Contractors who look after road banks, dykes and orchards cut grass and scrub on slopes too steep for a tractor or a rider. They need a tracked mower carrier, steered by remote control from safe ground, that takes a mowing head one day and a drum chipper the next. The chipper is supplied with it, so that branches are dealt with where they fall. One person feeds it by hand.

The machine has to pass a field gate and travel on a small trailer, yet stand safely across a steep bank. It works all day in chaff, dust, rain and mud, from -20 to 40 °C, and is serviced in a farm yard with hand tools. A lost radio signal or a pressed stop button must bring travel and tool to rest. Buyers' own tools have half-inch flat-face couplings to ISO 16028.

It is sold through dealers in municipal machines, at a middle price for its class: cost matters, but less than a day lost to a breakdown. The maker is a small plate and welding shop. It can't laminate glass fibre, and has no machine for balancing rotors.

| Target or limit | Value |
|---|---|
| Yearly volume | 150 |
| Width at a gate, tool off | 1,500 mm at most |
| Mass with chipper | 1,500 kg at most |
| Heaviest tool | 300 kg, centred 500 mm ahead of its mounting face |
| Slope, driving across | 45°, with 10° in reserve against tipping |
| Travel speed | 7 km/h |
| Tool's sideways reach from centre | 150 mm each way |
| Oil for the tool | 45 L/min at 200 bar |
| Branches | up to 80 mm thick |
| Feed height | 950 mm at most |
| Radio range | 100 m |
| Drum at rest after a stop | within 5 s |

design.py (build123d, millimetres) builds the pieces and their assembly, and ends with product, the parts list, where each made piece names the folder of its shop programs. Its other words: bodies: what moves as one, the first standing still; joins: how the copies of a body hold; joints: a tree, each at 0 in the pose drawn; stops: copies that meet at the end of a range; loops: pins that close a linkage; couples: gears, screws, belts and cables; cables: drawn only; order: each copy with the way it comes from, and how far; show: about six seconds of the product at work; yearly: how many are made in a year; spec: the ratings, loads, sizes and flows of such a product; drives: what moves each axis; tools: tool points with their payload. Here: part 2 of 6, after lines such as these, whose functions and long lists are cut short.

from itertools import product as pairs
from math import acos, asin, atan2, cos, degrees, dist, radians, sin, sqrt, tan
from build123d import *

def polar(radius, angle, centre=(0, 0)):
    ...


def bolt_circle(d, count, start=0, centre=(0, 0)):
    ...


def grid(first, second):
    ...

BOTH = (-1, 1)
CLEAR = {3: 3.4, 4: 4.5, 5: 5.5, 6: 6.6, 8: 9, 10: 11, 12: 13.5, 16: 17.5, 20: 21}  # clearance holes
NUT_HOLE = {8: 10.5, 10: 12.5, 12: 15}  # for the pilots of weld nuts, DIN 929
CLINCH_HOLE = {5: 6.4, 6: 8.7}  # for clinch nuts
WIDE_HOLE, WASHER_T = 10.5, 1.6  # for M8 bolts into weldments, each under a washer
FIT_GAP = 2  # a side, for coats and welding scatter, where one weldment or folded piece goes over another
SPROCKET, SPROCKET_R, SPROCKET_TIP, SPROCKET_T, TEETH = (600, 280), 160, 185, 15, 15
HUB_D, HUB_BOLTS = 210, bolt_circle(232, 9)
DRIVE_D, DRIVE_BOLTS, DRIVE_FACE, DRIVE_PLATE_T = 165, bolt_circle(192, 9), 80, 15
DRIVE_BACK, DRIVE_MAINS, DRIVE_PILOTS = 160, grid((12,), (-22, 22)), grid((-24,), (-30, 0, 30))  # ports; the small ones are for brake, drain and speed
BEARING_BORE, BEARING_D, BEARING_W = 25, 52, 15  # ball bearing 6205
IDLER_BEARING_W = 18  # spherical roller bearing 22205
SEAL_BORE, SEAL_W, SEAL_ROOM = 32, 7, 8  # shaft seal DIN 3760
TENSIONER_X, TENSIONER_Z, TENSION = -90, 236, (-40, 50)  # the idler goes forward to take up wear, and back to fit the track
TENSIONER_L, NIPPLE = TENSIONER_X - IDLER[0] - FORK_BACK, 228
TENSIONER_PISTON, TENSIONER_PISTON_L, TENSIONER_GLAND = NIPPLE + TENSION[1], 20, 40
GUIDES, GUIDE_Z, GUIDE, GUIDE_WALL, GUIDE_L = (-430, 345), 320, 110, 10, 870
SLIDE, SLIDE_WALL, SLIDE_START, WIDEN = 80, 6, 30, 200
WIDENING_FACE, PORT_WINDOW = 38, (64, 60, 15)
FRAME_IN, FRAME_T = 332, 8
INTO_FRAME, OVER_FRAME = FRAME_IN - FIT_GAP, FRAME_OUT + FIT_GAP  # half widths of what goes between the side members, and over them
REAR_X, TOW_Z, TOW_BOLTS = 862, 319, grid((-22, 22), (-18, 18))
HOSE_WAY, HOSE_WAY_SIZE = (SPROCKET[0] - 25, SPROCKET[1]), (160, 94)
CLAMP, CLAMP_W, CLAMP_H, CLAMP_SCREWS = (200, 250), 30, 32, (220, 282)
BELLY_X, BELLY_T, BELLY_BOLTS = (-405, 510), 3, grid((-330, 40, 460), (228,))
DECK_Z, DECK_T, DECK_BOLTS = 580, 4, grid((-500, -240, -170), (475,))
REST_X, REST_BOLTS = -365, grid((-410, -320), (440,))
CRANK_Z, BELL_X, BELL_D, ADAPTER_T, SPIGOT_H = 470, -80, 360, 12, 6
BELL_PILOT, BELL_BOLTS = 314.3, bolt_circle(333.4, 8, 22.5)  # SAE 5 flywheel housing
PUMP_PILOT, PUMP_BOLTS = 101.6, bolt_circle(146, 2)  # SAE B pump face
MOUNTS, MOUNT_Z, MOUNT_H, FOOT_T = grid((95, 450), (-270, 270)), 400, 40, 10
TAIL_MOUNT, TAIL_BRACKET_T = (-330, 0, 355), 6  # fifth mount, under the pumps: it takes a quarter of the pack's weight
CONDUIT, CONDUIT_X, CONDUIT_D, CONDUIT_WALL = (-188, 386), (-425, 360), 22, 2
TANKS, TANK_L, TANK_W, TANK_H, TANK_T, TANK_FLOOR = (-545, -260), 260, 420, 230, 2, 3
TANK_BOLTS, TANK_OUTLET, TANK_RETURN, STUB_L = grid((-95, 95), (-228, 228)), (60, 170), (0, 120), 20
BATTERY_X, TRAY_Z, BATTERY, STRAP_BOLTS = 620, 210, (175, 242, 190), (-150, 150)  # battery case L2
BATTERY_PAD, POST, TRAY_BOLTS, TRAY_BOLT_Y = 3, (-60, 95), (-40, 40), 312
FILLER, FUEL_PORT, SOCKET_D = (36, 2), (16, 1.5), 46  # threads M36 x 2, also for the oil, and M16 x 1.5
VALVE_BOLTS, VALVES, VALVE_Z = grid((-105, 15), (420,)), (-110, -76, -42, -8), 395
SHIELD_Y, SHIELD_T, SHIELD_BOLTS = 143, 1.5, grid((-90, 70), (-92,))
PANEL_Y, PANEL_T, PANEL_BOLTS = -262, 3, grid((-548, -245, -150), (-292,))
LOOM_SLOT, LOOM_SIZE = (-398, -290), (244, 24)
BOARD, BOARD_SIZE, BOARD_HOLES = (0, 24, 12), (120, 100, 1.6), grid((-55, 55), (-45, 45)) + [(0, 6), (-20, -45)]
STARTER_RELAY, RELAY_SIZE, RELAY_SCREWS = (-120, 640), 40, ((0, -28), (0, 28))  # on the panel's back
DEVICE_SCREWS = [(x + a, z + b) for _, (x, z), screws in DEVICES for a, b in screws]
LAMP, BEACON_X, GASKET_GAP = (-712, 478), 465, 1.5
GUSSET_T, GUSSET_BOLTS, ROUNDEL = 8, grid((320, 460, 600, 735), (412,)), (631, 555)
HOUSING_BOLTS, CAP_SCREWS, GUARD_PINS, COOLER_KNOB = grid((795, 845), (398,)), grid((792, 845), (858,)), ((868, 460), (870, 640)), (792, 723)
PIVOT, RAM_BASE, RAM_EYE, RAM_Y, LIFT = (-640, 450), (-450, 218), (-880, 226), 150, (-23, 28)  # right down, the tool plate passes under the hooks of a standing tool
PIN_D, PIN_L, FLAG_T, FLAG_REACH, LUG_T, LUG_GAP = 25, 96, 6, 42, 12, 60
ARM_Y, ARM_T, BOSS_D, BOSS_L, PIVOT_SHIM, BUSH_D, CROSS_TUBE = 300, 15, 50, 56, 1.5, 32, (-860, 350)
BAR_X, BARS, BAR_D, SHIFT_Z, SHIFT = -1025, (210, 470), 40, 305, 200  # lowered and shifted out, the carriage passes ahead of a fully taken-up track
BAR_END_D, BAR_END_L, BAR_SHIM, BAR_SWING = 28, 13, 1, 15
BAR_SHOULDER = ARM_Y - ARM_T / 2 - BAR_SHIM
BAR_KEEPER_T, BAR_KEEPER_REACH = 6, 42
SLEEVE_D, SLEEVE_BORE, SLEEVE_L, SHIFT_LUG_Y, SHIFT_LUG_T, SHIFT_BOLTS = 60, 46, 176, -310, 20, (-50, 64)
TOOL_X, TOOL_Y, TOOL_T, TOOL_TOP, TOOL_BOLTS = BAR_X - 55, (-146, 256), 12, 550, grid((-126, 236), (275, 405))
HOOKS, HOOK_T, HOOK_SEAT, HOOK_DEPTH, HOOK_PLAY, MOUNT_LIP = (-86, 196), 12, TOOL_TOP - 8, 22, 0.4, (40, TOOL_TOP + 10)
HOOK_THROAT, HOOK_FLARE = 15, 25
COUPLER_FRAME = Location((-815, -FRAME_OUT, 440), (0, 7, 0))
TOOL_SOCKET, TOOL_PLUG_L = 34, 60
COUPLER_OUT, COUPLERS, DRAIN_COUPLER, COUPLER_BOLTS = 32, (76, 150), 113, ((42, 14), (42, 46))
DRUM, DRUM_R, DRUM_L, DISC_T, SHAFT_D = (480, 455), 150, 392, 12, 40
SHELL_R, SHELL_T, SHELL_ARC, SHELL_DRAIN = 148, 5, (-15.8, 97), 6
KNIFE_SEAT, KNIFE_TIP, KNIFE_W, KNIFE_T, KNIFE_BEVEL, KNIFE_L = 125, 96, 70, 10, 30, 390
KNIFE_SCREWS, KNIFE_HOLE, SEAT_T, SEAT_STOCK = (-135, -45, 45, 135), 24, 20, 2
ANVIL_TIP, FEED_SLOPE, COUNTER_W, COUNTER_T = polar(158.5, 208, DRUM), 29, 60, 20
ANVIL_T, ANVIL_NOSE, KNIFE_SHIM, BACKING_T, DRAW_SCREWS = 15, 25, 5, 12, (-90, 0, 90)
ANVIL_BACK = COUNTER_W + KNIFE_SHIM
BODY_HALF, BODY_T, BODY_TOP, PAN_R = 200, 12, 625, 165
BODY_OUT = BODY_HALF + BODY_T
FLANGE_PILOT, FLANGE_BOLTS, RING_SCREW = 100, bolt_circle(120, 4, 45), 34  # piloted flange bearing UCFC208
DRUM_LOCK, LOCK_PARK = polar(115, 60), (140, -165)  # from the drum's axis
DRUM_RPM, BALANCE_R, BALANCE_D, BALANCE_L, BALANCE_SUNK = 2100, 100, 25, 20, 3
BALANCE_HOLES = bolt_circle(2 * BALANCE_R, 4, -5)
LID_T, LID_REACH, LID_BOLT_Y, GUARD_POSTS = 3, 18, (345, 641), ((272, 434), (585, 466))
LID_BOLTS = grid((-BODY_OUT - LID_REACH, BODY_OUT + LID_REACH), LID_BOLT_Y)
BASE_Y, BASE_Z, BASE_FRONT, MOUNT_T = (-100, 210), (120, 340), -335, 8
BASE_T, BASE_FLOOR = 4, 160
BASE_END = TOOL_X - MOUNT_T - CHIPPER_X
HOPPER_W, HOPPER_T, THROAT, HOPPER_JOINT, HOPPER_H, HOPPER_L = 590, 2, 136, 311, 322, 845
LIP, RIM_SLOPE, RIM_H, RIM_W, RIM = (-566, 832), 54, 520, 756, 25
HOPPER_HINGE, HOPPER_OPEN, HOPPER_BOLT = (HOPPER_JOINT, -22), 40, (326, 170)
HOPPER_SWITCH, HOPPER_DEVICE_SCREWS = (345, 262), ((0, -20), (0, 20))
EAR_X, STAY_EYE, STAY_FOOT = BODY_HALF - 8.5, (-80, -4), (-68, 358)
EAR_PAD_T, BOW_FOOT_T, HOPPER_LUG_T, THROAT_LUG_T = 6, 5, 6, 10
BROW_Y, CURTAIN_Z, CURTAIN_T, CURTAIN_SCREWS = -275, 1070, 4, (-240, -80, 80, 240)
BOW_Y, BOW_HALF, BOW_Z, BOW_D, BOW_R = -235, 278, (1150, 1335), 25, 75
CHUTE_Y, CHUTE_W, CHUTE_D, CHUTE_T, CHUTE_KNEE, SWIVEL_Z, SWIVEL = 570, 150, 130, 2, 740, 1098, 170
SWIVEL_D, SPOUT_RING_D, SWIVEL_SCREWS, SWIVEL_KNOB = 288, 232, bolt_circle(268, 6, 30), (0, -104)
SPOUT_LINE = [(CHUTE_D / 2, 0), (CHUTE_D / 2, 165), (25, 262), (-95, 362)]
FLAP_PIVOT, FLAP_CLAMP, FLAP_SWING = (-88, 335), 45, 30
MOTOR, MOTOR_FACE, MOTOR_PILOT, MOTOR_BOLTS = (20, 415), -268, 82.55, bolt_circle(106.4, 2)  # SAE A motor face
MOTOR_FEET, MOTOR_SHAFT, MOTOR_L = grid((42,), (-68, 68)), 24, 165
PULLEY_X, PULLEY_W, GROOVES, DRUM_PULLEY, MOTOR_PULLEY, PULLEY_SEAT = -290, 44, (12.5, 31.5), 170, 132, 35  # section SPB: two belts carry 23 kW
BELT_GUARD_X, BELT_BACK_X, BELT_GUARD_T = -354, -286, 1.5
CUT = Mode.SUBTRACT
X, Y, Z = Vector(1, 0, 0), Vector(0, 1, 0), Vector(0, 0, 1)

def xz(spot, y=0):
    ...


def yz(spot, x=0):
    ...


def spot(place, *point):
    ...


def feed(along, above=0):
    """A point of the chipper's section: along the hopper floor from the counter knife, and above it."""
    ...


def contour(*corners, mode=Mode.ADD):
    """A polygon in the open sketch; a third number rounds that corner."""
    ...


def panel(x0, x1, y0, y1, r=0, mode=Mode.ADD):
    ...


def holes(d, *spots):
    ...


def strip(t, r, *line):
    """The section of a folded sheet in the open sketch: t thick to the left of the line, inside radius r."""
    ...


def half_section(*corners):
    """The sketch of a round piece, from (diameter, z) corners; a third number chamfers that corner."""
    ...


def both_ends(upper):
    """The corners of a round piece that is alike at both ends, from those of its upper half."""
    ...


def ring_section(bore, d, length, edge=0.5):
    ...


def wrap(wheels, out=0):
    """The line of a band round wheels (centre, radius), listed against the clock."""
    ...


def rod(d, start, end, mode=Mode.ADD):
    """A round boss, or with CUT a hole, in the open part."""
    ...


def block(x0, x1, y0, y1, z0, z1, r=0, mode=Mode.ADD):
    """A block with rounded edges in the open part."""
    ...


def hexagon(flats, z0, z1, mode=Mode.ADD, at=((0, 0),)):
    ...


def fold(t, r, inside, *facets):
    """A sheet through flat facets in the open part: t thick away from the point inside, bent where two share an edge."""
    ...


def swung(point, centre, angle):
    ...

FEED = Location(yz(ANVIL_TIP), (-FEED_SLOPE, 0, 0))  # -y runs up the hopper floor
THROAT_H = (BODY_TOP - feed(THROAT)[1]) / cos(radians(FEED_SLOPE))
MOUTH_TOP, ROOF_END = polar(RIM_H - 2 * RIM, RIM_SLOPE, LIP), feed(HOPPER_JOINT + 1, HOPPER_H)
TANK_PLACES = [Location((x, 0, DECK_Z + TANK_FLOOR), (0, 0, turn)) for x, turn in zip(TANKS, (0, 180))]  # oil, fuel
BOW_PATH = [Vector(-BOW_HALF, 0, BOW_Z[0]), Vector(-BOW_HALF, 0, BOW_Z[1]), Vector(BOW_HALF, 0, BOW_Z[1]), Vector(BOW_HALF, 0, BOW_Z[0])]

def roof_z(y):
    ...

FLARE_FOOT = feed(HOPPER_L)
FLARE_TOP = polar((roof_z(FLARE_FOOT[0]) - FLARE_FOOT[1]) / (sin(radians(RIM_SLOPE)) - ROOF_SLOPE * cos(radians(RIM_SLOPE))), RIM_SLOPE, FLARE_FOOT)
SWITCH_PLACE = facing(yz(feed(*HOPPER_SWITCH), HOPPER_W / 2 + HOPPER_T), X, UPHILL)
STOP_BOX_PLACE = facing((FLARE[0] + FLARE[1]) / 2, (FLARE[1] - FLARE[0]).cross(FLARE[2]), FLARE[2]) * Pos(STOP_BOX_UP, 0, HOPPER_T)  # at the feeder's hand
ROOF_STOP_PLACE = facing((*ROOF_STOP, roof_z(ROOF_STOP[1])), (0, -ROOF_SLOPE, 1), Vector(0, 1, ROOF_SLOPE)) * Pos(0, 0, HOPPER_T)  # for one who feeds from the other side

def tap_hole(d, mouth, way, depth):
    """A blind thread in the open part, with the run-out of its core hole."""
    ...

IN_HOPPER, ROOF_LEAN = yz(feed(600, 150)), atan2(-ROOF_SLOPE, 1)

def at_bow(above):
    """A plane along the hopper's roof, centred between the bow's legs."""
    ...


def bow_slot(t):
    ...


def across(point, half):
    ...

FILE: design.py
def make_hopper_roof():
    wall, mouth = HOPPER_W / 2 + 6, RIM_W / 2 - RIM + 6
    back, crease, top = across(ROOF_END, wall), across(FLARE_TOP, wall), across(MOUTH_TOP, mouth)
    rim = [yz(MOUTH_TOP, RIM_W / 2), *across(polar(RIM, RIM_SLOPE, MOUTH_TOP), RIM_W / 2)[::-1], yz(MOUTH_TOP, -RIM_W / 2)]
    with BuildPart() as p:
        fold(HOPPER_T, 3, IN_HOPPER, [*back, crease[1], *top[::-1], crease[0]], top + rim)
        with BuildSketch(at_bow(HOPPER_T / 2)):
            with GridLocations(2 * BOW_HALF, 0, 2, 1):
                SlotOverall(*bow_slot(HOPPER_T), rotation=90)
        extrude(amount=5, both=True, mode=CUT)
        device_holes(ROOF_STOP_PLACE)
    return p.part


def device_holes(place):
    for s in HOPPER_DEVICE_SCREWS:
        rod(CLEAR[6], spot(place, *s, 1), spot(place, *s, -HOPPER_T - 1), CUT)


def make_bow_foot():
    """Spreads a pull on the bow over the roof"""
    with BuildPart() as p:
        with BuildSketch():
            panel(-28, 28, -44, 60, 6)
            SlotOverall(*bow_slot(BOW_FOOT_T), rotation=90, mode=CUT)
        extrude(amount=BOW_FOOT_T / 2, both=True)
    return p.part


def hopper_side(hand, device_place):
    wall, mouth, gap = hand * HOPPER_W / 2, hand * (RIM_W / 2 - RIM), 0.3
    up = lambda point, by: polar(by, RIM_SLOPE, point)
    crease, edge = [yz(up(FLARE_FOOT, gap), wall), yz(up(FLARE_TOP, -gap), wall)], [up(LIP, gap), up(MOUTH_TOP, -gap)]
    rim = [yz(s, mouth) for s in edge]
    with BuildPart() as p:
        fold(HOPPER_T, 3, IN_HOPPER, crease + [yz(ROOF_END, wall), yz(feed(HOPPER_JOINT + 1), wall)], crease + rim[::-1], rim + [yz(s, hand * RIM_W / 2) for s in edge[::-1]])
        device_holes(device_place)
    return p.part


def make_hopper_front_side():
    return hopper_side(-1, STOP_BOX_PLACE)


def make_hopper_rear_side():
    return hopper_side(1, SWITCH_PLACE)


def make_hopper_brow():
    def half(z):  # the flared sides, at the brow's back
        depth = lambda s: (s[1] - FLARE_FOOT[1]) * cos(radians(RIM_SLOPE)) - (s[0] - FLARE_FOOT[0]) * sin(radians(RIM_SLOPE))
        return HOPPER_W / 2 + (RIM_W / 2 - RIM - HOPPER_W / 2) * depth((BROW_Y, z)) / depth(LIP) - 0.1

    low, high = CURTAIN_Z - 20, roof_z(BROW_Y)
    with BuildPart() as p:
        with BuildSketch(Plane.XZ):
            contour((-half(low), low), (half(low), low), (half(high), high), (-half(high), high))
            holes(CLEAR[6], *grid(CURTAIN_SCREWS, (CURTAIN_Z,)))
        extrude(amount=HOPPER_T)
    return p.part


def curtain_outline():
    half, top, foot, slit = HOPPER_W / 2 - 4, 20, -330, -60
    slits = [c for x in (-half / 2, 0, half / 2) for c in ((x - 2.5, foot, 3), (x - 2.5, slit, 2), (x + 2.5, slit, 2), (x + 2.5, foot, 3))]
    return [(-half, foot, 3), *slits, (half, foot, 3), (half, top, 3), (-half, top, 3)]


def make_curtain():
    with BuildPart() as p:
        with BuildSketch(Plane.XZ):
            contour(*curtain_outline())
            holes(CLEAR[6], *grid(CURTAIN_SCREWS, (0,)))
        extrude(amount=CURTAIN_T)
    return p.part


def make_curtain_strip():
    with BuildPart() as p:
        with BuildSketch(Plane.XZ):
            RectangleRounded(HOPPER_W - 8, 42, 3)
            holes(CLEAR[6], *grid(CURTAIN_SCREWS, (0,)))
        extrude(amount=3)
    return p.part


def make_hopper_bow():
    with BuildPart() as p:
        with BuildLine() as path:
            FilletPolyline(*BOW_PATH, radius=BOW_R)
        with BuildSketch(Plane(BOW_PATH[0])):
            Circle(BOW_D / 2)
            Circle(BOW_D / 2 - HOPPER_T, mode=CUT)
        sweep(path=path.wire())
    return p.part


def make_hopper_ear():
    """Its heel meets the throat's floor when the hopper is open"""
    rise = -HOPPER_HINGE[1]
    heel, top = polar(2 * (rise - 4), 30 - HOPPER_OPEN), rise - HOPPER_T - EAR_PAD_T
    with BuildPart() as p:
        with BuildSketch(Plane.YZ):
            contour((-106, top), (-106, -18, 15), (30, -18, 5), heel, (8, top, 8))
            holes(8, STAY_EYE)
            holes(10.3, (0, 0))
        extrude(amount=4, both=True)
    return p.part


def make_stay_lug():
    foot = BASE_Z[1] - STAY_FOOT[1]
    with BuildPart() as p:
        with BuildSketch(Plane.YZ):
            contour((-17, foot), (45, foot), (14, 14, 12), (-14, 14, 12))
            holes(8, (0, 0))
        extrude(amount=4, both=True)
    return p.part


def make_ear_pad():
    """Carries the open hopper's moment from the ear to the side wall"""
    with BuildPart() as p:
        with BuildSketch():
            RectangleRounded(120, 110, 5)
        extrude(amount=-EAR_PAD_T)
    return p.part


def make_throat_ear():
    rise = -HOPPER_HINGE[1] - 4
    with BuildPart() as p:
        with BuildSketch(Plane.YZ):
            contour((55, rise), (8, rise), (2, 13), (-13, 13, 12), (-13, -14, 12), (15, -14, 12), (55, 8))
            holes(8, (0, 0))
        extrude(amount=4, both=True)
    return p.part


def latch_lug(hole, t):
    with BuildPart() as p:
        with BuildSketch():
            root = HOPPER_W / 2 + HOPPER_T - HOPPER_BOLT[0]
            contour((root, -28), (16, -16, 8), (16, 16, 8), (root, 28))
            holes(hole, (0, 0))
        extrude(amount=t)
    return p.part


def make_hopper_lug():
    return latch_lug(WIDE_HOLE, HOPPER_LUG_T)


def make_throat_lug():
    return latch_lug(8, THROAT_LUG_T)


def make_switch_lug():
    return latch_lug(WIDE_HOLE, THROAT_LUG_T)


def duct_line():
    return [(BODY_HALF - 6, BODY_TOP + 3), (BODY_HALF - 6, CHUTE_KNEE), (CHUTE_D / 2, SWIVEL_Z - 30), (CHUTE_D / 2, SWIVEL_Z)]


def make_duct_wall():
    with BuildPart() as p:
        with BuildSketch(Plane.XZ):
            contour(*[(x + 6, z) for x, z in duct_line()], *[(-x - 6, z) for x, z in duct_line()[::-1]])
        extrude(amount=CHUTE_T / 2, both=True)
    return p.part


def make_duct_side():
    with BuildPart() as p:
        with BuildSketch(Plane.XZ):
            strip(CHUTE_T, 3, *duct_line()[::-1])
        extrude(amount=CHUTE_W / 2, both=True)
    return p.part


def make_swivel_flange():
    with BuildPart() as p:
        with BuildSketch():
            Circle(SWIVEL_D / 2)
            RectangleRounded(CHUTE_D, CHUTE_W, 10, mode=CUT)
            holes(6, *SWIVEL_SCREWS)
            holes(NUT_HOLE[8], SWIVEL_KNOB)
        extrude(amount=6)
    return p.part


def make_swivel_spacer():
    with BuildPart() as p:
        with BuildSketch():
            Circle(SWIVEL_D / 2)
            holes(SPOUT_RING_D + 0.5, (0, 0))
            holes(CLEAR[6], *SWIVEL_SCREWS)
        extrude(amount=5)
    return p.part


def make_swivel_stop():
    with BuildPart() as p:
        rod(13, Z * 0, Z * 18)
    return p.part


def make_spout_finger():
    with BuildPart() as p:
        with BuildSketch():
            contour((0, -70), (8, -70), (45, -5), (72, -5, 3), (72, 5, 3), (45, 5), (8, 70), (0, 70))
        extrude(amount=5)
    return p.part


def make_swivel_shim():  # gives the spout ring its play
    return keeper(0.5, SPOUT_RING_D + 18)


def make_swivel_keeper():
    return keeper(4, SPOUT_RING_D - 18)


def keeper(t, bore):
    with BuildPart() as p:
        with BuildSketch():
            Circle(SWIVEL_D / 2)
            holes(bore, (0, 0))
            holes(CLEAR[6], *SWIVEL_SCREWS)
            panel(-SWIVEL_D, SWIVEL_D, 1, SWIVEL_D, mode=Mode.INTERSECT)
        extrude(amount=t)
    return p.part


def make_spout_ring():
    with BuildPart() as p:
        with BuildSketch():
            Circle(SPOUT_RING_D / 2)
            RectangleRounded(CHUTE_D, CHUTE_W, 10, mode=CUT)
        extrude(amount=5)
    return p.part


def make_spout_cheek():
    with BuildPart() as p:
        with BuildSketch(Plane.XZ):
            contour(*[(x + 5, z + 4 * (z > 0)) for x, z in SPOUT_LINE], (-112, 345, 8), (-104, 270, 10), (-CHUTE_D / 2 - 5, 215, 40), (-CHUTE_D / 2 - 5, 0))
            holes(8.3, FLAP_PIVOT, polar(FLAP_CLAMP, -90, FLAP_PIVOT))
        extrude(amount=CHUTE_T / 2, both=True)
    return p.part


def make_spout_back():
    with BuildPart() as p:
        with BuildSketch(Plane.XZ):
            strip(CHUTE_T, 3, *SPOUT_LINE[::-1])
        extrude(amount=CHUTE_W / 2, both=True)
    return p.part


def make_spout_front():
    with BuildPart() as p:
        with BuildSketch(Plane.YZ):
            panel(-CHUTE_W / 2, CHUTE_W / 2, 0, 190)
        extrude(amount=-CHUTE_T)
    return p.part


def make_deflector():
    half = CHUTE_W / 2 + CHUTE_T + FIT_GAP
    with BuildPart() as p:
        with BuildSketch(Plane.YZ.offset(20)):
            strip(CHUTE_T, 3, (-half, -70), (-half, 40), (half, 40), (half, -70))
        extrude(amount=-190)
        with BuildSketch(Plane.XZ):
            contour((0, 45), (0, 28), (18, 15, 8), (18, -64, 12), (-45, -60, 20), (-170, 0, 8), (-170, 45))
            holes(8.3, (0, 0))
            SlotArc(Edge.make_three_point_arc(*[polar(FLAP_CLAMP, -100 - FLAP_SWING * f) for f in (0, 0.5, 1)]), 8.3, mode=CUT)
        extrude(amount=half + CHUTE_T, both=True, mode=Mode.INTERSECT)
    return p.part


# ---------------------------------------------------------------- chipper: body and drum
def make_chipper_base():
    (y0, y1), (z0, z1) = BASE_Y, BASE_Z
    with BuildPart() as p:
        with BuildSketch(Plane.YZ.offset(BASE_FRONT)):
            strip(BASE_T, 6, (y1, z0), (y1, z1), (y0, z1), (y0, z0))
        extrude(amount=BASE_END - BASE_FRONT)
        with BuildSketch(Plane.XZ):
            contour((BASE_FRONT, z0), (BASE_FRONT + 150, z0), (BASE_FRONT, z1 - 30))
        extrude(amount=y1, both=True, mode=CUT)
        with BuildSketch(Plane.XZ):  # hand slot
            with Locations((412, 283)):
                SlotOverall(80, 26)
        extrude(amount=-y0, mode=CUT)
        with BuildSketch(Plane.XY.offset(z1)):  # room for the belt guard
            panel(BASE_FRONT - 20, BELT_BACK_X + 4, y0 + 30, y1 - 25, 6)
        extrude(amount=-4, mode=CUT)
        for x, y in MOTOR_FEET:
            rod(CLEAR[10], (MOTOR_FACE + x, MOTOR[0] + y, z1), (MOTOR_FACE + x, MOTOR[0] + y, z1 - 4), CUT)
    return p.part


def make_chipper_mount():
    """It hangs on the tool plate by two hooks, with its holes in line."""
    with BuildPart() as p:
        with BuildSketch(Plane.XZ.offset(-TOOL_Y[0])):
            strip(MOUNT_T, 10, (0, BASE_Z[0]), (0, MOUNT_LIP[1]), MOUNT_LIP)
        extrude(amount=TOOL_Y[0] - TOOL_Y[1])
        with BuildSketch(Plane.YZ):
            with Locations(*TOOL_BOLTS):
                Circle(CLEAR[12] / 2)
            panel(BASE_Y[0] + 35, BASE_Y[1] - 35, BASE_Z[0] + 45, BASE_Z[1] - 35, 30)
            for y, k in zip(BASE_Y, BOTH):
                contour((y + 70 * k, 440), (y + 70 * k, 600), (y + 5 * k, 600), (y + 5 * k, 505))
        extrude(amount=60, both=True, mode=CUT)
    return p.part


def make_mount_hook():
    """Its throat flares, so that the tool plate enters while it leans forward"""
    mouth, (back, top), tip = HOOK_THROAT + HOOK_DEPTH * tan(radians(HOOK_FLARE)), MOUNT_LIP, HOOK_SEAT - HOOK_DEPTH
    with BuildPart() as p:
        with BuildSketch(Plane.XZ):
            contour((0, HOOK_SEAT), (HOOK_THROAT, HOOK_SEAT), (mouth, tip), (back - 4, tip, 6), (back - 4, top), (10, top), (0, top - 10))
        extrude(amount=HOOK_T / 2, both=True)
    return p.part


def make_mount_guide():
    """Bears on the tool plate's edge, so that the drum's side can't swing down on the hooks"""
    with BuildPart() as p:
        with BuildSketch(Plane.XZ):
            panel(-MOUNT_T - 14, TOOL_T, -35, 35, 5)
        extrude(amount=-MOUNT_T)
    return p.part


def make_base_rib():
    """Carries a drum wall's moment across the base"""
    (y0, y1), top = (BASE_Y[0] + BASE_T, BASE_Y[1] - BASE_T), BASE_Z[1] - BASE_T
    with BuildPart() as p:
        with BuildSketch(Plane.YZ):
            contour((y0, BASE_FLOOR), (y1, BASE_FLOOR), (y1, top, 7), (y0, top, 7))
            panel(y0 + 45, y1 - 70, BASE_FLOOR + 40, top - 45, 30, CUT)
        extrude(amount=3, both=True)
    return p.part


def make_base_floor():
    """Closes the base to a box, which doesn't twist"""
    with BuildPart() as p:
        with BuildSketch():
            panel(-BODY_OUT, BASE_END, BASE_Y[0] + BASE_T, BASE_Y[1] - BASE_T)
            holes(30, *grid((0, 380), (sum(BASE_Y) / 2,)))  # drains
        extrude(amount=-2)
    return p.part


def make_mount_cheek():
    with BuildPart() as p:
        with BuildSketch(Plane.XZ):
            contour((0, 0), (0, 178), (-110, 178, 20), (-210, 20), (-210, 0))
        extrude(amount=2, both=True)
    return p.part


def make_drum_wall(bore=FLANGE_PILOT + 0.04):
    """About the drum's axis. Its foot is level with the base, so that the chipper stands when it is taken off."""
    own = lambda *corners: [(y - DRUM[0], z - DRUM[1], *r) for y, z, *r in corners]
    side, (foot, top) = BASE_Y[1], BASE_Z
    with BuildPart() as p:
        with BuildSketch():
            contour(*own((135, top), (side, top), (side, foot), (620, foot, 20), (660, 290, 120), (660, BODY_TOP), feed(THROAT, THROAT_H), feed(THROAT, -8), (135, top + 15)))
            contour(*own((side + 75, foot + 35, 20), (585, foot + 35, 20), (600, 255, 20), (side + 75, 255, 40)), mode=CUT)
            panel(-23, 23, 0, 200, mode=CUT)  # the drum's shaft drops in here
            holes(bore, (0, 0))
            holes(12, *FLANGE_BOLTS, DRUM_LOCK, LOCK_PARK)
        extrude(amount=BODY_T / 2, both=True)
    return p.part


def make_drum_pan():
    """It begins at the anvil's nose, and is welded to it"""
    nose, down = (spot(FEED, 0, ANVIL_NOSE, 0) - yz(DRUM)), -FEED.z_axis.direction
    start = nose + down * (sqrt((PAN_R + 4) ** 2 - nose.cross(down).length ** 2) - nose.dot(down))
    with BuildPart() as p:
        with BuildSketch(Plane.YZ):
            Circle(PAN_R + 4)
            Circle(PAN_R, mode=CUT)
            contour((0, 0), (2 * start.Y, 2 * start.Z), (0, -400), (400, 0), mode=Mode.INTERSECT)
            panel(PAN_R, PAN_R + 4, 0, BODY_TOP - DRUM[1])
        extrude(amount=BODY_HALF, both=True)
    return p.part


def make_anvil():
    """Its nose leads the chips into the pan"""
    with BuildPart() as p:
        with BuildSketch():
            panel(-BODY_HALF, BODY_HALF, -ANVIL_BACK, ANVIL_NOSE)
            with Locations(*grid(KNIFE_SCREWS, (-COUNTER_W / 2,))):
                SlotOverall(22, 14.5, rotation=90, mode=CUT)
        extrude(amount=-ANVIL_T)
    return p.part


def make_anvil_backing():
    with BuildPart() as p:
        with BuildSketch(Plane.XZ):
            panel(-BODY_HALF, BODY_HALF, -COUNTER_T - ANVIL_T - 15, -4)
            holes(CLEAR[6], *grid(DRAW_SCREWS, (-COUNTER_T / 2,)))
        extrude(amount=BACKING_T)
    return p.part


def make_knife_shim():
    """Sets the knife gap to 0.9: picked from 2 to 10 thick, anew after each regrind. Three screws draw the counter knife back onto it"""
    with BuildPart() as p:
        with BuildSketch(Plane.XZ):
            panel(-KNIFE_L / 2, KNIFE_L / 2, -COUNTER_T, 0)
            holes(7, *grid(DRAW_SCREWS, (-COUNTER_T / 2,)))
        extrude(amount=KNIFE_SHIM)
    return p.part


def countersink(at, way):
    """The seat of an ISO 10642 M10 head, in the open part."""
    add(Solid.make_cone(11.2, 5, 6.2, Plane(origin=at, z_dir=way)), mode=CUT)


def make_counter_knife():
    """All four long edges cut: it is turned and turned over"""
    with BuildPart() as p:
        with BuildSketch():
            Rectangle(KNIFE_L, COUNTER_W)
            holes(12, *grid(KNIFE_SCREWS, (0,)))
        extrude(amount=COUNTER_T)
        for x, k in pairs(DRAW_SCREWS, BOTH):
            tap_hole(6, (x, k * COUNTER_W / 2, COUNTER_T / 2), Y * -k, 18)
    return p.part


def make_knife():
    with BuildPart() as p:
        with BuildSketch(Plane.YZ):
            contour((0, 0), (KNIFE_W, 0), (KNIFE_W, KNIFE_T), (KNIFE_T / tan(radians(KNIFE_BEVEL)), KNIFE_T))
        extrude(amount=KNIFE_L / 2, both=True)
        for x in KNIFE_SCREWS:
            rod(CLEAR[10], (x, KNIFE_W - KNIFE_HOLE, 0), (x, KNIFE_W - KNIFE_HOLE, KNIFE_T), CUT)
            countersink((x, KNIFE_W - KNIFE_HOLE, KNIFE_T), -Z)
    return p.part


def make_throat_floor():
    half = [(BODY_HALF, -ANVIL_BACK - 0.5), (BODY_HALF, -THROAT - 0.5), (BODY_HALF + 8, -THROAT - 0.5), (HOPPER_W / 2 + 7, 1 - HOPPER_JOINT)]
    with BuildPart() as p:
        with BuildSketch():
            contour(*half, *[(-x, y) for x, y in half[::-1]])
        extrude(amount=-4)
    return p.part


def make_throat_hood():
    """Its sides butt on the drum walls' edges. A fillet weld of 3 down each of them carries the hopper's moment."""
    near, butt, far, half = THROAT + 2.5, THROAT + 1.5, HOPPER_JOINT - 1, HOPPER_W / 2 - 0.7
    low, high = across(feed(near, THROAT_H), BODY_HALF), across(feed(far, HOPPER_H), half)
    foot, head = (across(feed(butt, above), BODY_HALF - (half - BODY_HALF) * (near - butt) / (far - near)) for above in (0, THROAT_H - 6))
    sides = [[low[k], high[k], across(feed(far), half)[k], foot[k], head[k]] for k in (0, 1)]
    with BuildPart() as p:
        fold(3, 4, yz(feed(250, 100)), low + high[::-1], *sides)
    return p.part


def make_drum_lid():
    with BuildPart() as p:
        with BuildSketch():
            panel(-BODY_OUT - 10, BODY_OUT + 10, 326, 662, 2)
            with Locations(*LID_BOLTS):
                RectangleRounded(30, 30, 6)
            holes(WIDE_HOLE, *LID_BOLTS)
            panel(6 - BODY_HALF, BODY_HALF - 6, CHUTE_Y - CHUTE_W / 2, CHUTE_Y + CHUTE_W / 2, 3, CUT)
        extrude(amount=LID_T)
    return p.part


def make_lid_skirt():
    """Covers the slot for the drum's shaft, and hangs clear of the wall."""
    near, far = LID_BOLT_Y[0] + 24, LID_BOLT_Y[1] - 24
    with BuildPart() as p:
        with BuildSketch(Plane.YZ):
            contour((near, BODY_TOP), (near, 560, 10), (440, 532, 10), (530, 532, 10), (far, 560, 10), (far, BODY_TOP))
        extrude(amount=LID_T / 2, both=True)
    return p.part


def make_lid_lug():
    """It is tacked to the wall while bolted under the lid"""
    with BuildPart() as p:
        with BuildSketch():
            contour((-LID_REACH, -15), (15, -15, 6), (15, 15, 6), (-LID_REACH, 15))
            holes(8, (0, 0))
        extrude(amount=-THROAT_LUG_T)
    return p.part


POCKET = (-68, 45)  # inner corner of a chip pocket
HEEL = KNIFE_W - KNIFE_TIP


def make_drum_disc():
    with BuildPart() as p:
        with BuildSketch(Plane.YZ):
            Circle(DRUM_R)
            with PolarLocations(0, 2):
                contour((HEEL, 200), (HEEL, KNIFE_SEAT - 0.5), (-78, KNIFE_SEAT - 0.5), (-78, KNIFE_SEAT - SEAT_T), (POCKET[0], KNIFE_SEAT - 24), (*POCKET, 6), (-200, POCKET[1]), (-200, 200), mode=CUT)
            holes(SHAFT_BAR + 0.2, (0, 0))
            holes(CLEAR[12], DRUM_LOCK, swung(DRUM_LOCK, (0, 0), 180))
            holes(BALANCE_D + 0.3, *BALANCE_HOLES)
        extrude(amount=DISC_T / 2, both=True)
    return p.part


def make_balance_weight():
    """Sawn from 12 to 50 long as the balancing run asks, and plug welded in a disc"""
    with BuildPart() as p:
        rod(BALANCE_D, Z * 0, Z * BALANCE_L)
    return p.part


def make_drum_shell():
    """Welded all round: to both discs, and over its whole length to a knife stop and a chip pocket. Its hole drains the drum"""
    with BuildPart() as p:
        with BuildSketch(Plane.YZ):
            Circle(SHELL_R)
            Circle(SHELL_R - SHELL_T, mode=CUT)
            contour((0, 0), *[polar(400, a) for a in (SHELL_ARC[0], 40, SHELL_ARC[1])], mode=Mode.INTERSECT)
        extrude(amount=DRUM_L / 2 - DISC_T, both=True)
        rod(SHELL_DRAIN, (0, 0, 0), yz(polar(DRUM_R, sum(SHELL_ARC) / 2)), CUT)
    return p.part


def make_chip_pocket():
    with BuildPart() as p:
        with BuildSketch(Plane.YZ):
            strip(5, 6, (POCKET[0], KNIFE_SEAT - SEAT_T), POCKET, (-141, POCKET[1]))
        extrude(amount=DRUM_L / 2 - DISC_T, both=True)
    return p.part


def make_knife_seat():
    """Milled in front of the stop after welding, so that both knives run on one circle"""
    half = DRUM_L / 2 - DISC_T
    with BuildPart() as p:
        with BuildSketch():
            panel(-half, half, -78, HEEL + 8)
            holes(10, *grid(KNIFE_SCREWS, (HEEL - KNIFE_HOLE,)))
        extrude(amount=-SEAT_T)
        block(-half, half, HEEL, HEEL + 8, 0, SEAT_STOCK)
    return p.part


def make_knife_stop():
    half = DRUM_L / 2 - DISC_T
    with BuildPart() as p:
        with BuildSketch(Plane.XZ):
            panel(-half, half, SEAT_STOCK, 21)
        extrude(amount=-8)
    return p.part


def keyway(d, width, depth, z0, z1):
    """A DIN 6885 A keyway, open toward +x, in a shaft along z."""
    with BuildSketch(Plane.YZ.offset(d / 2 - depth)) as slot:
        with Locations((0, (z0 + z1) / 2)):
            SlotOverall(z1 - z0, width, rotation=90)
    extrude(slot.sketch, depth + 1, dir=X, mode=CUT)


SHAFT_L, SHAFT_BAR, KEY_Z = 546, 42, (4, 54)
JOURNALS = ((-SHAFT_L, PULLEY_X - BODY_HALF - 3), (PULLEY_X + BODY_HALF + 3, 0))


def make_drum_shaft(over=0):
    (end, rear), (front, _), d, seat = *JOURNALS, SHAFT_D + over, PULLEY_SEAT - 0.02 + over
    with BuildPart() as p:
        revolve(half_section((0, end), (d, end, 1 + over / 2), (d, rear), (SHAFT_BAR, rear), (SHAFT_BAR, front), (d, front), (d, 0, 0.5 + over / 2),
                             (seat, 0), (seat, PULLEY_W + 14, 1 + over / 2), (0, PULLEY_W + 14)), Axis.Z)
        keyway(PULLEY_SEAT, 10, 5, *KEY_Z)
    return p.part

def make_motor_bracket():
    foot = BASE_Z[1] - MOTOR[1]
    with BuildPart() as p:
        with BuildSketch(Plane.XZ):
            strip(6, 8, (-6, 56), (-6, foot), (65, foot))
        extrude(amount=98, both=True)
        with BuildSketch(Plane.YZ):
            contour((-98, foot), (98, foot), (98, -20, 10), (45, 56, 25), (-45, 56, 25), (-98, -20, 10))
            holes(MOTOR_PILOT + 0.3, (0, 0))
            holes(NUT_HOLE[10], *MOTOR_BOLTS)
        extrude(amount=70, both=True, mode=Mode.INTERSECT)
        with BuildSketch(Plane.XY.offset(foot)):  # slots to fit and tension the belts
            with Locations(*MOTOR_FEET):
                SlotOverall(41, CLEAR[10], rotation=90)
        extrude(amount=6, mode=CUT)
    return p.part


def guard_corners():
    along = (yz(DRUM) - yz(MOTOR)).normalized()
    near, far, side = yz(MOTOR) - along * 90, yz(DRUM) + along * 130, X.cross(along)
    return [near - side * 74, far - side * 102, far + side * 102, near + side * 74]


def make_belt_guard_back():
    with BuildPart() as p:
        with BuildSketch(Plane.YZ):
            contour(*[(c.Y, c.Z, 4) for c in guard_corners()])
            holes(CLEAR[8], *GUARD_POSTS)
            holes(SHAFT_D + 8, DRUM)
            with Locations(MOTOR):
                SlotOverall(66, 36, mode=CUT)
        extrude(amount=-BELT_GUARD_T)
    return p.part


def make_guard_sleeve():
    with BuildPart() as p:
        with BuildSketch():
            Circle(8)
            holes(10, (0, 0))
        extrude(amount=BELT_BACK_X - BELT_GUARD_T - BELT_GUARD_X)
    return p.part


def make_belt_guard():
    corners, walls, depth = guard_corners(), [], X * (BELT_BACK_X - BELT_GUARD_T - BELT_GUARD_X - 0.5)
    for a, b in zip(corners, corners[1:] + corners[:1]):
        gap = (b - a).normalized() * 2
        walls.append([a, b, b - gap + X, b - gap + depth, a + gap + depth, a + gap + X])
    with BuildPart() as p:
        fold(BELT_GUARD_T, 2, yz(DRUM, 50), corners, *walls)
        for s in GUARD_POSTS:
            rod(CLEAR[8], yz(s, -2), yz(s, 1), CUT)
    return p.part


def make_guard_post():
    length = -BELT_BACK_X - BODY_OUT
    with BuildPart() as p:
        revolve(half_section((0, 0), (20, 0, 0.5), (20, length, 0.5), (0, length)), Axis.Z)
        tap_hole(8, Z * length, -Z, 17)
    return p.part


# ---------------------------------------------------------------- frame
def make_side_member():
    with BuildPart() as p:
        with BuildSketch(Plane.XZ):
            contour((-540, 200, 60), (810, 200, 30), (REAR_X + 12, 262, 15), (REAR_X + 12, 415, 5), (765, 415), (755, 450, 8), (-105, 450, 20), (-140, 500, 10), (-795, 500, 12), (-795, 425, 20))
            with Locations(*grid(GUIDES, (GUIDE_Z,))):
                RectangleRounded(GUIDE + 0.2, GUIDE + 0.2, 2 * GUIDE_WALL, mode=CUT)
            with Locations(HOSE_WAY):
                SlotOverall(*HOSE_WAY_SIZE, mode=CUT)
            holes(PIN_D, PIVOT)  # reamed in line with the pivot lugs, after welding
            holes(NUT_HOLE[12], *GUSSET_BOLTS)
            holes(8, *REST_BOLTS, *BELLY_BOLTS, LAMP, (PIVOT[0], PIVOT[1] - FLAG_REACH), *[tuple(spot(COUPLER_FRAME, xz(s)))[::2] for s in COUPLER_BOLTS])
            holes(CLEAR[8], *DECK_BOLTS, *HOUSING_BOLTS, *VALVE_BOLTS)
        extrude(amount=FRAME_T / 2, both=True)
    return p.part


def make_cross_guide():
    with BuildPart() as p:
        with BuildSketch(Plane.XZ):
            RectangleRounded(GUIDE, GUIDE, 2 * GUIDE_WALL)
            offset(amount=-GUIDE_WALL, mode=CUT)
        extrude(amount=GUIDE_L / 2, both=True)
        for k in BOTH:  # anchor bolts of the cylinder
            rod(CLEAR[10], (22 * k, 0, 0), (22 * k, 0, -GUIDE), CUT)
        with BuildSketch(Plane.YZ):  # lets a socket onto each of its four hose ends
            RectangleRounded(*PORT_WINDOW)
        extrude(amount=GUIDE, mode=CUT)
    return p.part


def make_rear_plate():
    """Folded to a channel, which carries the pull on the tow jaw."""
    with BuildPart() as p:
        with BuildSketch(Plane.XZ):
            strip(FRAME_T, 10, (-70, -51), (0, -51), (0, 51), (-70, 51))
        extrude(amount=FRAME_IN, both=True)
        for s in TOW_BOLTS:
            rod(NUT_HOLE[12], yz(s), yz(s, -FRAME_T), CUT)
    return p.part


def make_tow_jaw():
    with BuildPart() as p:
        with BuildSketch(Plane.XZ):
            strip(8, 10, (80, 48), (0, 48), (0, -48), (80, -48))
        extrude(amount=42, both=True)
        with BuildSketch():
            contour((0, -42), (80, -42, 35), (80, 42, 35), (0, 42))
            holes(20.5, (54, 0))
        extrude(amount=50, both=True, mode=Mode.INTERSECT)
        for s in TOW_BOLTS:
            rod(CLEAR[12], yz(s), yz(s, 8), CUT)
    return p.part


def make_pivot_lug():
    face, top = GUIDES[0] - GUIDE / 2 - PIVOT[0], GUIDE_Z + GUIDE / 2 - PIVOT[1]
    with BuildPart() as p:
        with BuildSketch(Plane.XZ):
            contour((-38, 38, 30), (-38, -30, 30), (face - 15, top - 90), (face, top - 90), (face, top), (face + 85, top), (face + 85, top + 15), (30, 38, 30))
            holes(PIN_D, (0, 0))
        extrude(amount=LUG_T / 2, both=True)
    return p.part


def make_ram_lug():
    face, under = GUIDES[0] - GUIDE / 2 - RAM_BASE[0], GUIDE_Z - GUIDE / 2 - RAM_BASE[1]
    with BuildPart() as p:
        with BuildSketch(Plane.XZ):
            contour((-58, -30, 20), (28, -30, 25), (face + 90, under - 15), (face + 90, under), (face, under), (face, under + 70), (face - 15, under + 70), (-58, under))
            holes(PIN_D, (0, 0))  # each pair is reamed in line, after welding
            holes(8, (-FLAG_REACH, 0))
        extrude(amount=LUG_T / 2, both=True)
    return p.part


def make_engine_bracket():
    reach = FRAME_IN - MOUNTS[1][1]
    with BuildPart() as p:
        with BuildSketch(Plane.YZ):
            strip(8, 15, (reach, -90), (reach, 0), (-36, 0))
        extrude(amount=40, both=True)
        rod(CLEAR[10], (0, 0, 0), (0, 0, -8), CUT)
    return p.part


def make_pump_bracket():
    """It bridges the hoses of the front widening cylinder"""
    with BuildPart() as p:
        with BuildSketch(Plane.YZ.offset(38)):
            strip(TAIL_BRACKET_T, 8, (55, -55), (55, 0), (-55, 0), (-55, -55))
        extrude(amount=GUIDES[0] + GUIDE / 2 - TAIL_MOUNT[0] - 38)
        rod(CLEAR[10] + 1, Z * 0, Z * -TAIL_BRACKET_T, CUT)
    return p.part


def make_cable_conduit():
    """Keeps the battery's live cable off the engine"""
    with BuildPart() as p:
        with BuildSketch():
            Circle(CONDUIT_D / 2)
            Circle(CONDUIT_D / 2 - CONDUIT_WALL, mode=CUT)
        extrude(amount=CONDUIT_X[1] - CONDUIT_X[0])
    return p.part


def make_clamp_bracket():
    with BuildPart() as p:
        with BuildSketch():
            panel(-CLAMP_W / 2, CLAMP_W / 2, CLAMP_SCREWS[0] - 12, FRAME_IN)
            holes(6, *grid((0,), CLAMP_SCREWS))
        extrude(amount=FRAME_T)
    return p.part


def make_battery_tray():
    """It is unbolted from below and lowered with the battery"""
    half = BATTERY[0] / 2 + 4.4
    with BuildPart() as p:
        with BuildSketch(Plane.XZ):
            strip(4, 5, (-half, 30), (-half, -4), (half, -4), (half, 30))
        extrude(amount=FRAME_IN - 2, both=True)
        for x, k in pairs(TRAY_BOLTS, BOTH):
            rod(WIDE_HOLE, (x, k * TRAY_BOLT_Y, 0), (x, k * TRAY_BOLT_Y, -4), CUT)
        for y in STRAP_BOLTS:
            rod(NUT_HOLE[8], (0, y, 0), (0, y, -4), CUT)
            rod(20, (0, 1.8 * y, 0), (0, 1.8 * y, -4), CUT)  # drains
    return p.part


def make_tray_lug():
    with BuildPart() as p:
        with BuildSketch():
            contour((-60, -16, 8), (60, -16, 8), (60, FRAME_IN - TRAY_BOLT_Y), (-60, FRAME_IN - TRAY_BOLT_Y))
            holes(8, *grid(TRAY_BOLTS, (0,)))
        extrude(amount=FRAME_T)
    return p.part


def make_battery_strap():
    half, top = BATTERY[1] / 2 + 0.4, BATTERY[2] + BATTERY_PAD
    with BuildPart() as p:
        with BuildSketch(Plane.YZ):
            strip(2, 3, (-half - 46, 0), (-half, 0), (-half, top), (half, top), (half, 0), (half + 46, 0))
        extrude(amount=18, both=True)
        for y in STRAP_BOLTS:
            rod(WIDE_HOLE, (0, y, 0), (0, y, 2), CUT)
    return p.part


def make_belly_guard():
    with BuildPart() as p:
        with BuildSketch(Plane.YZ.offset(BELLY_X[0])):
            strip(BELLY_T, 4, (OVER_FRAME, 245), (OVER_FRAME, 195), (-OVER_FRAME, 195), (-OVER_FRAME, 245))
        extrude(amount=BELLY_X[1] - BELLY_X[0])
        for s in BELLY_BOLTS:
            rod(WIDE_HOLE, xz(s, -400), xz(s, 400), CUT)
        for x in (-250, 150, 450):  # drains, and the way to the sump plug
            rod(60, (x, 0, 190), (x, 0, 200), CUT)
        with BuildSketch(Plane.XY.offset(190)):  # the oil filters come out here
            panel(-135, 55, 222, 320, 40)
        extrude(amount=10, mode=CUT)
    return p.part


def make_deck():
    with BuildPart() as p:
        with BuildSketch(Plane.YZ.offset(-745)):
            strip(DECK_T, 6, (INTO_FRAME, 455), (INTO_FRAME, DECK_Z), (-INTO_FRAME, DECK_Z), (-INTO_FRAME, 455))
        extrude(amount=630)
        with BuildSketch(Plane.XZ):
            contour((-745, DECK_Z), (-745, 552), (-590, 530, 30), (-525, 455, 10), (-145, 455, 10), (-145, 555), (-115, 555), (-115, DECK_Z))
            holes(NUT_HOLE[8], *DECK_BOLTS)
        extrude(amount=FRAME_IN, both=True, mode=Mode.INTERSECT)
        with BuildSketch(Plane.XY.offset(DECK_Z)):
            with Locations(*[(x + a, b) for x in TANKS for a, b in TANK_BOLTS], *PANEL_BOLTS):
                Circle(NUT_HOLE[8] / 2)
            with Locations(*[tuple(spot(tank, *TANK_OUTLET))[:2] for tank in TANK_PLACES]):
                Circle(SOCKET_D / 2 + 9)
            with Locations(LOOM_SLOT):
                SlotOverall(*LOOM_SIZE)
        extrude(amount=-DECK_T, mode=CUT)
    return p.part


def make_tank_floor():
    with BuildPart() as p:
        with BuildSketch():
            RectangleRounded(TANK_L + 14, TANK_W + 58, 8)
            holes(CLEAR[8], *TANK_BOLTS)
            holes(FILLER[0] - 2, TANK_OUTLET)
        extrude(amount=TANK_FLOOR)
    return p.part


def make_suction_duct():
    """Covers the outlet and draws from the middle of the floor, which stays wet on a slope"""
    corners, walls = [Vector(x, y, 16) for x, y in ((22, -TANK_OUTLET[1]), (22, 18), (-22, 18), (-22, -TANK_OUTLET[1]))], []
    for a, b in zip(corners, corners[1:]):
        gap = (b - a).normalized() * 3  # the corners are welded shut
        walls.append([a, b, b - gap - Z, b - gap - Z * 16, a + gap - Z * 16, a + gap - Z])
    with BuildPart() as p:
        fold(TANK_T, 3, (0, 0, 0), corners, *walls)
    return p.part


def make_tank_shell():
    half = TANK_W / 2
    with BuildPart() as p:
        with BuildSketch(Plane.YZ):
            strip(TANK_T, 3, (half, 0), (half, TANK_H), (-half, TANK_H), (-half, 0))
        extrude(amount=TANK_L / 2, both=True)
        rod(FILLER[0] + 1, (0, 0, TANK_H - 5), (0, 0, TANK_H), CUT)
        rod(FILLER[0] - 2, (*TANK_RETURN, TANK_H - 5), (*TANK_RETURN, TANK_H), CUT)
    return p.part


def make_tank_end():
    half, top = TANK_W / 2 - TANK_T, TANK_H - TANK_T
    with BuildPart() as p:
        with BuildSketch(Plane.YZ):
            contour((-half, 0), (half, 0), (half, top, 3), (-half, top, 3))
        extrude(amount=TANK_T / 2, both=True)
    return p.part


def make_tank_baffle():
    """Sends what comes back round the tank's ends before it is drawn again"""
    with BuildPart() as p:
        with BuildSketch(Plane.XZ):
            contour((-105, 0), (105, 0), (105, 150, 10), (-105, 150, 10))
            panel(TANK_OUTLET[0] - 28, TANK_OUTLET[0] + 28, -10, 20, 4, CUT)
        extrude(amount=TANK_FLOOR / 2, both=True)
    return p.part


def tank_socket(bore, length):
    with BuildPart() as p:
        revolve(half_section((bore, 0), (SOCKET_D, 0, 0.5), (SOCKET_D, length, 0.5), (bore, length)), Axis.Z)
    return p.part


def make_filler_neck():
    return tank_socket(FILLER[0], 22)


def make_hose_stub():
    return tank_socket(FILLER[0], STUB_L)


def make_fuel_stub():
    return tank_socket(FUEL_PORT[0], STUB_L)


def make_pump_adapter(drilled=True):
    """Its spigot and the pump's bore are turned in one chucking"""
    bore, top = PUMP_PILOT + 0.05, ADAPTER_T + SPIGOT_H
    with BuildPart() as p:
        revolve(half_section((bore, 0, 0.5), (BELL_D, 0, 0.5), (BELL_D, ADAPTER_T), (BELL_PILOT, ADAPTER_T), (BELL_PILOT, top, 1), (bore, top, 0.5)), Axis.Z)
        for d, s in (*grid((12,), PUMP_BOLTS), *grid((CLEAR[10],), BELL_BOLTS)) if drilled else ():
            rod(d, (*s, 0), (*s, top), CUT)
    return p.part


def make_heat_shield():
    """Stands between the silencer and hands, hood and alternator; the fan's air passes behind it"""
    front, rear, foot, top, y = -205, 117, -165, 52, SHIELD_Y
    side = [(front, y, foot), (rear, y, foot), (rear, y, top), (front, y, top)]
    roof = [side[2], side[3], (front, -45, top), (rear - 3, -45, top), (rear - 3, y - 1, top)]
    end = [side[1], side[2], (rear, y - 1, top - 3), (rear, 12, top - 3), (rear, 12, foot)]
    with BuildPart() as p:
        fold(SHIELD_T, 2, (0, 70, -92), side, roof, end)
        with BuildSketch(Plane.XZ.offset(-y)):
            with Locations((-150, -103)):
                Circle(28)
            with Locations(*SHIELD_BOLTS):
                Circle(WIDE_HOLE / 2)
        extrude(amount=3, both=True, mode=CUT)
    return p.part


def make_electrics_panel():
    with BuildPart() as p:
        with BuildSketch(Plane.YZ.offset(-568)):
            strip(PANEL_T, 4, (-315, DECK_Z), (PANEL_Y + PANEL_T, DECK_Z), (PANEL_Y + PANEL_T, 768))
        extrude(amount=640)
        with BuildSketch(Plane.XZ.offset(-PANEL_Y)):
            with Locations(*DEVICE_SCREWS):
                Circle(CLINCH_HOLE[5] / 2)
            with Locations(STARTER_RELAY), Locations(*RELAY_SCREWS):
                Circle(CLINCH_HOLE[5] / 2)
        extrude(amount=-PANEL_T, mode=CUT)
        with BuildSketch(Plane.XY.offset(DECK_Z)):  # way for the loom
            panel(LOOM_SLOT[0] - 130, LOOM_SLOT[0] + 130, -340, PANEL_Y - 11, 6)
        extrude(amount=PANEL_T, mode=CUT)
        for x, y in PANEL_BOLTS:
            rod(CLEAR[8], (x, y, DECK_Z), (x, y, DECK_Z + PANEL_T), CUT)
    return p.part


def make_relay_board():
    with BuildPart() as p:
        with BuildSketch():
            Rectangle(*BOARD_SIZE[:2])
            holes(3.2, *BOARD_HOLES)
        extrude(amount=BOARD_SIZE[2])
    return p.part


def make_coupler_bracket():
    with BuildPart() as p:
        with BuildSketch():
            strip(5, 6, (60, 0), (0, 0), (0, -56))
        extrude(amount=178)
        with BuildSketch(Plane.XZ):
            contour((0, 0), (60, 0, 8), (60, 62, 8), (30, 62, 4), (30, 178), (0, 178))
            holes(CLEAR[8], *COUPLER_BOLTS)
        extrude(amount=60, mode=Mode.INTERSECT)
        for d, z in (*grid((CLEAR[20],), COUPLERS), *grid((CLEAR[16],), (DRAIN_COUPLER, TOOL_SOCKET))):
            rod(d, (0, -COUPLER_OUT, z), (5, -COUPLER_OUT, z), CUT)
    return p.part


# ---------------------------------------------------------------- lift and side shift
def make_lift_arm():
    """The carriage is hung in by its upper bar and swung home. The tool's weight presses both bars against closed sides of their slots,
    and a keeper holds the lower one when the load turns round."""
    nose = BAR_X - 37
    with BuildPart() as p:
        with BuildSketch(Plane.XZ):
            contour((-596, 502, 40), (-596, 410, 40), (-830, 270, 60), (BAR_X + 40, BARS[0] - 38, 30), (nose, BARS[0] - 38, 35), (nose, BARS[1] + 38, 35), (BAR_X + 45, BARS[1] + 38, 30), (-830, 440, 80))
            panel(nose - 40, BAR_X + 28, SHIFT_Z - 28, SHIFT_Z + 44, 10, CUT)
            holes(BOSS_D + 0.3, PIVOT)
            with Locations((BAR_X, BARS[1] + 25)):
                SlotCenterToCenter(50, BAR_END_D + 0.3, rotation=90, mode=CUT)
            SlotArc(Edge.make_three_point_arc(*[swung((BAR_X, BARS[0]), (BAR_X, BARS[1]), -BAR_SWING * f) for f in (0, 0.5, 1)]), BAR_END_D + 1, mode=CUT)
            holes(10, *[(BAR_X, SHIFT_Z + z) for z in SHIFT_BOLTS])
            holes(12, (BAR_X + BAR_KEEPER_REACH, BARS[0]))
        extrude(amount=ARM_T / 2, both=True)
    return p.part


def make_arm_boss(bore=BUSH_D):
    """Both are bored in line, after welding"""
    lead = 0.5 + (BUSH_D - bore) / 2
    with BuildPart() as p:
        revolve(half_section((bore, 0, lead), (BOSS_D, 0, 0.5), (BOSS_D, BOSS_L, 0.5), (bore, BOSS_L, lead)), Axis.Z)
    return p.part


def make_lift_tube():
    with BuildPart() as p:
        with BuildSketch(Plane.XZ):
            RectangleRounded(SLIDE, SLIDE, 2 * SLIDE_WALL)
            offset(amount=-SLIDE_WALL, mode=CUT)
        extrude(amount=ARM_Y - ARM_T / 2, both=True)
        rod(7, (0, 0, 0), (0, 0, -SLIDE), CUT)  # vent
    return p.part


def make_lift_lug():
    face, under = CROSS_TUBE[0] - SLIDE / 2 - RAM_EYE[0], CROSS_TUBE[1] - SLIDE / 2 - RAM_EYE[1]
    with BuildPart() as p:
        with BuildSketch(Plane.XZ):
            contour((-32, -32, 28), (28, -32, 25), (face + 72, under - 15), (face + 72, under), (face, under), (face, under + 65), (face - 20, under + 55, 8))
            holes(PIN_D, (0, 0))  # each pair is reamed in line, after welding
            holes(8, (0, FLAG_REACH))
        extrude(amount=LUG_T / 2, both=True)
    return p.part


def make_lift_pin():  # fit H8/f7
    with BuildPart() as p:
        revolve(half_section((0, 0), (PIN_D - 0.04, 0, 0.5), (PIN_D - 0.04, PIN_L, 1.5), (0, PIN_L)), Axis.Z)
    return p.part


def make_pin_flag():
    with BuildPart() as p:
        with BuildSketch():
            add(Face(wrap([((0, 0), 21), ((FLAG_REACH, 0), 13)])))
            holes(PIN_D + 0.2, (0, 0))
            holes(CLEAR[8], (FLAG_REACH, 0))
        extrude(amount=FLAG_T)
    return p.part


def make_shift_bar():
    """Ground under size: with its chrome it is 40 f7, and runs with 0.1 of play in the pressed bushes.
    Its ends stop short of the arms' outsides, so that each bolt squeezes its arm against the shoulder"""
    end, d = BAR_SHOULDER + BAR_END_L, BAR_D - 0.08
    upper = [(d, BAR_SHOULDER, 0.5), (BAR_END_D - 0.1, BAR_SHOULDER), (BAR_END_D - 0.1, end, 1), (0, end)]
    with BuildPart() as p:
        revolve(half_section(*both_ends(upper)), Axis.Z)
        for way in (Z, -Z):
            tap_hole(16, way * end, -way, 33)
    return p.part


def make_bar_keeper():
    """Lies under the lower bar's bolt and ties it back to the arm, so that the bar can't leave its slot"""
    with BuildPart() as p:
        with BuildSketch():
            add(Face(wrap([((0, 0), 28), ((BAR_KEEPER_REACH, 0), 18)])))
            holes(CLEAR[16], (0, 0))
            holes(CLEAR[12], (BAR_KEEPER_REACH, 0))
        extrude(amount=BAR_KEEPER_T)
    return p.part


def make_shift_sleeve(bore=SLEEVE_BORE):
    """Both are bored in line and parallel, after welding"""
    lead = 0.5 + (SLEEVE_BORE - bore) / 2
    with BuildPart() as p:
        revolve(half_section((bore, 0, lead), (SLEEVE_D, 0, 0.5), (SLEEVE_D, SLEEVE_L, 0.5), (bore, SLEEVE_L, lead)), Axis.Z)
    return p.part


def make_carriage_rib():
    back = TOOL_X + TOOL_T - BAR_X
    with BuildPart() as p:
        with BuildSketch(Plane.XZ):
            contour((back, BARS[0] - 44), (44, BARS[0] - 44, 40), (44, BARS[1] + 44, 40), (back, BARS[1] + 44))
            holes(SLEEVE_D + 0.3, *grid((0,), (*BARS, SHIFT_Z)))
            panel(-13, 13, SHIFT_Z, SHIFT_Z + 44, 8, CUT)  # passes over the cylinder's transfer pipe
        extrude(amount=LUG_T / 2, both=True)
    return p.part


def make_shift_lug():
    back = TOOL_X + TOOL_T - BAR_X
    with BuildPart() as p:
        with BuildSketch(Plane.XZ):
            panel(back, 15, -25, 25)
            holes(CLEAR[12], (0, 0))
        extrude(amount=SHIFT_LUG_T)
    return p.part


def make_tool_plate():
    """Its left wing is low, so that it stays under the couplers and their hoses when it is shifted out and lifted."""
    end, wing, (y0, y1) = SHIFT_LUG_Y - SHIFT_LUG_T - 6, SHIFT_Z + 26, TOOL_Y
    with BuildPart() as p:
        with BuildSketch(Plane.YZ):
            contour((end, 160, 20), (y1 - HOOK_PLAY, 160, 20), (y1 - HOOK_PLAY, TOOL_TOP, 20), (y0, TOOL_TOP, 20), (y0, wing, 20), (end, wing, 5))
            holes(12, *TOOL_BOLTS)
            notch = [(HOOK_T / 2 + HOOK_PLAY, HOOK_SEAT), (HOOK_T / 2 + HOOK_PLAY, HOOK_SEAT + 4), (HOOK_T, TOOL_TOP + 1)]
            for y in HOOKS:  # they lead the tool's hooks in
                contour(*[(y + w, z) for w, z in notch], *[(y - w, z) for w, z in notch[::-1]], mode=CUT)
            panel(-45, 45, 265, 415, 25, CUT)
        extrude(amount=TOOL_T)
    return p.part


# ---------------------------------------------------------------- bought units, by their outsides
def tapped(threads):
    """A bought unit's tapped holes and ports, in the open part."""
    for t in threads:
        rod(t["d"], t["from"], t["to"], CUT)


def make_drive_motor():
    with BuildPart() as p:
        revolve(half_section((0, -DRIVE_BACK), (140, -DRIVE_BACK, 6), (140, -120), (DRIVE_D, -120, 3), (DRIVE_D, -DRIVE_FACE), (215, -DRIVE_FACE), (215, -52, 2), (196, -52), (196, -32), (120, -32), (120, 40), (0, 40)), Axis.Z)
        tapped(DRIVE_THREADS)
    return p.part


def make_drive_hub():
    seat = -SPROCKET_T / 2
    with BuildPart() as p:
        revolve(half_section((0, 40.1), (120.1, 40.1), (120.1, -31.9), (256, -31.9, 2), (256, seat), (HUB_D, seat), (HUB_D, 102, 4), (188, 102), (186, 98), (60, 98), (56, 101), (0, 101)), Axis.Z)
        for s in HUB_BOLTS:
            rod(12, (*s, seat), (*s, seat - 22), CUT)
        hexagon(16, 98, 105, at=bolt_circle(150, 6, 10))  # cover bolts
        hexagon(22, 98, 107, at=bolt_circle(90, 2, -35))  # oil plugs
    return p.part


def make_bearing_inner_ring():
    with BuildPart() as p:
        revolve(ring_section(BEARING_BORE, 33.6, BEARING_W, 0.3), Axis.Z)
    return p.part


def make_bearing_outer_ring():
    with BuildPart() as p:
        revolve(ring_section(33.7, BEARING_D, BEARING_W, 0.3), Axis.Z)
    return p.part


def make_idler_bearing_inner_ring():
    with BuildPart() as p:
        revolve(ring_section(BEARING_BORE, 33.6, IDLER_BEARING_W, 0.3), Axis.Z)
    return p.part


def make_idler_bearing_outer_ring():
    with BuildPart() as p:
        revolve(ring_section(33.7, BEARING_D, IDLER_BEARING_W, 0.3), Axis.Z)
    return p.part


def make_shaft_seal():
    with BuildPart() as p:
        revolve(ring_section(SEAL_BORE - 0.8, BEARING_D + 0.2, SEAL_W), Axis.Z)
    return p.part


def flanged_bush(bore, d):
    with BuildPart() as p:
        revolve(half_section((bore, 2, 0.5), (d + 9, 2), (d + 9, 0), (d + 0.04, 0), (d + 0.04, -25, 0.5), (bore, -25, 0.5)), Axis.Z)
    return p.part


def make_pivot_bush():
    return flanged_bush(PIN_D + 0.04, BUSH_D)


def make_shift_bush():
    return flanged_bush(BAR_D + 0.1, SLEEVE_BORE)


def make_tensioner_body():
    gland = TENSIONER_PISTON + TENSIONER_PISTON_L - TENSION[0]
    end = gland + TENSIONER_GLAND
    with BuildPart() as p:
        coils = [c for z in range(20, 200, 20) for c in ((52, z), (64, z + 5), (64, z + 12), (52, z + 17))]
        revolve(half_section((0, 0), (64, 0, 1), (64, 15), *coils, (64, 205), (64, 215), (54, 215), (54, end, 2), (30.1, end), (30.1, gland), (42.1, gland), (42.1, NIPPLE), (0, NIPPLE)), Axis.Z)
        rod(12, (0, 0, 0), (0, 0, 24), CUT)
        rod(9, (0, -26, NIPPLE), (0, -38, NIPPLE))  # grease valve
    return p.part


def make_tensioner_rod():
    with BuildPart() as p:
        rod(42, Z * TENSIONER_PISTON, Z * (TENSIONER_PISTON + TENSIONER_PISTON_L))
        rod(30, Z * TENSIONER_PISTON, Z * TENSIONER_L)
        rod(12, Z * TENSIONER_L, Z * (TENSIONER_L - 26), CUT)
    return p.part
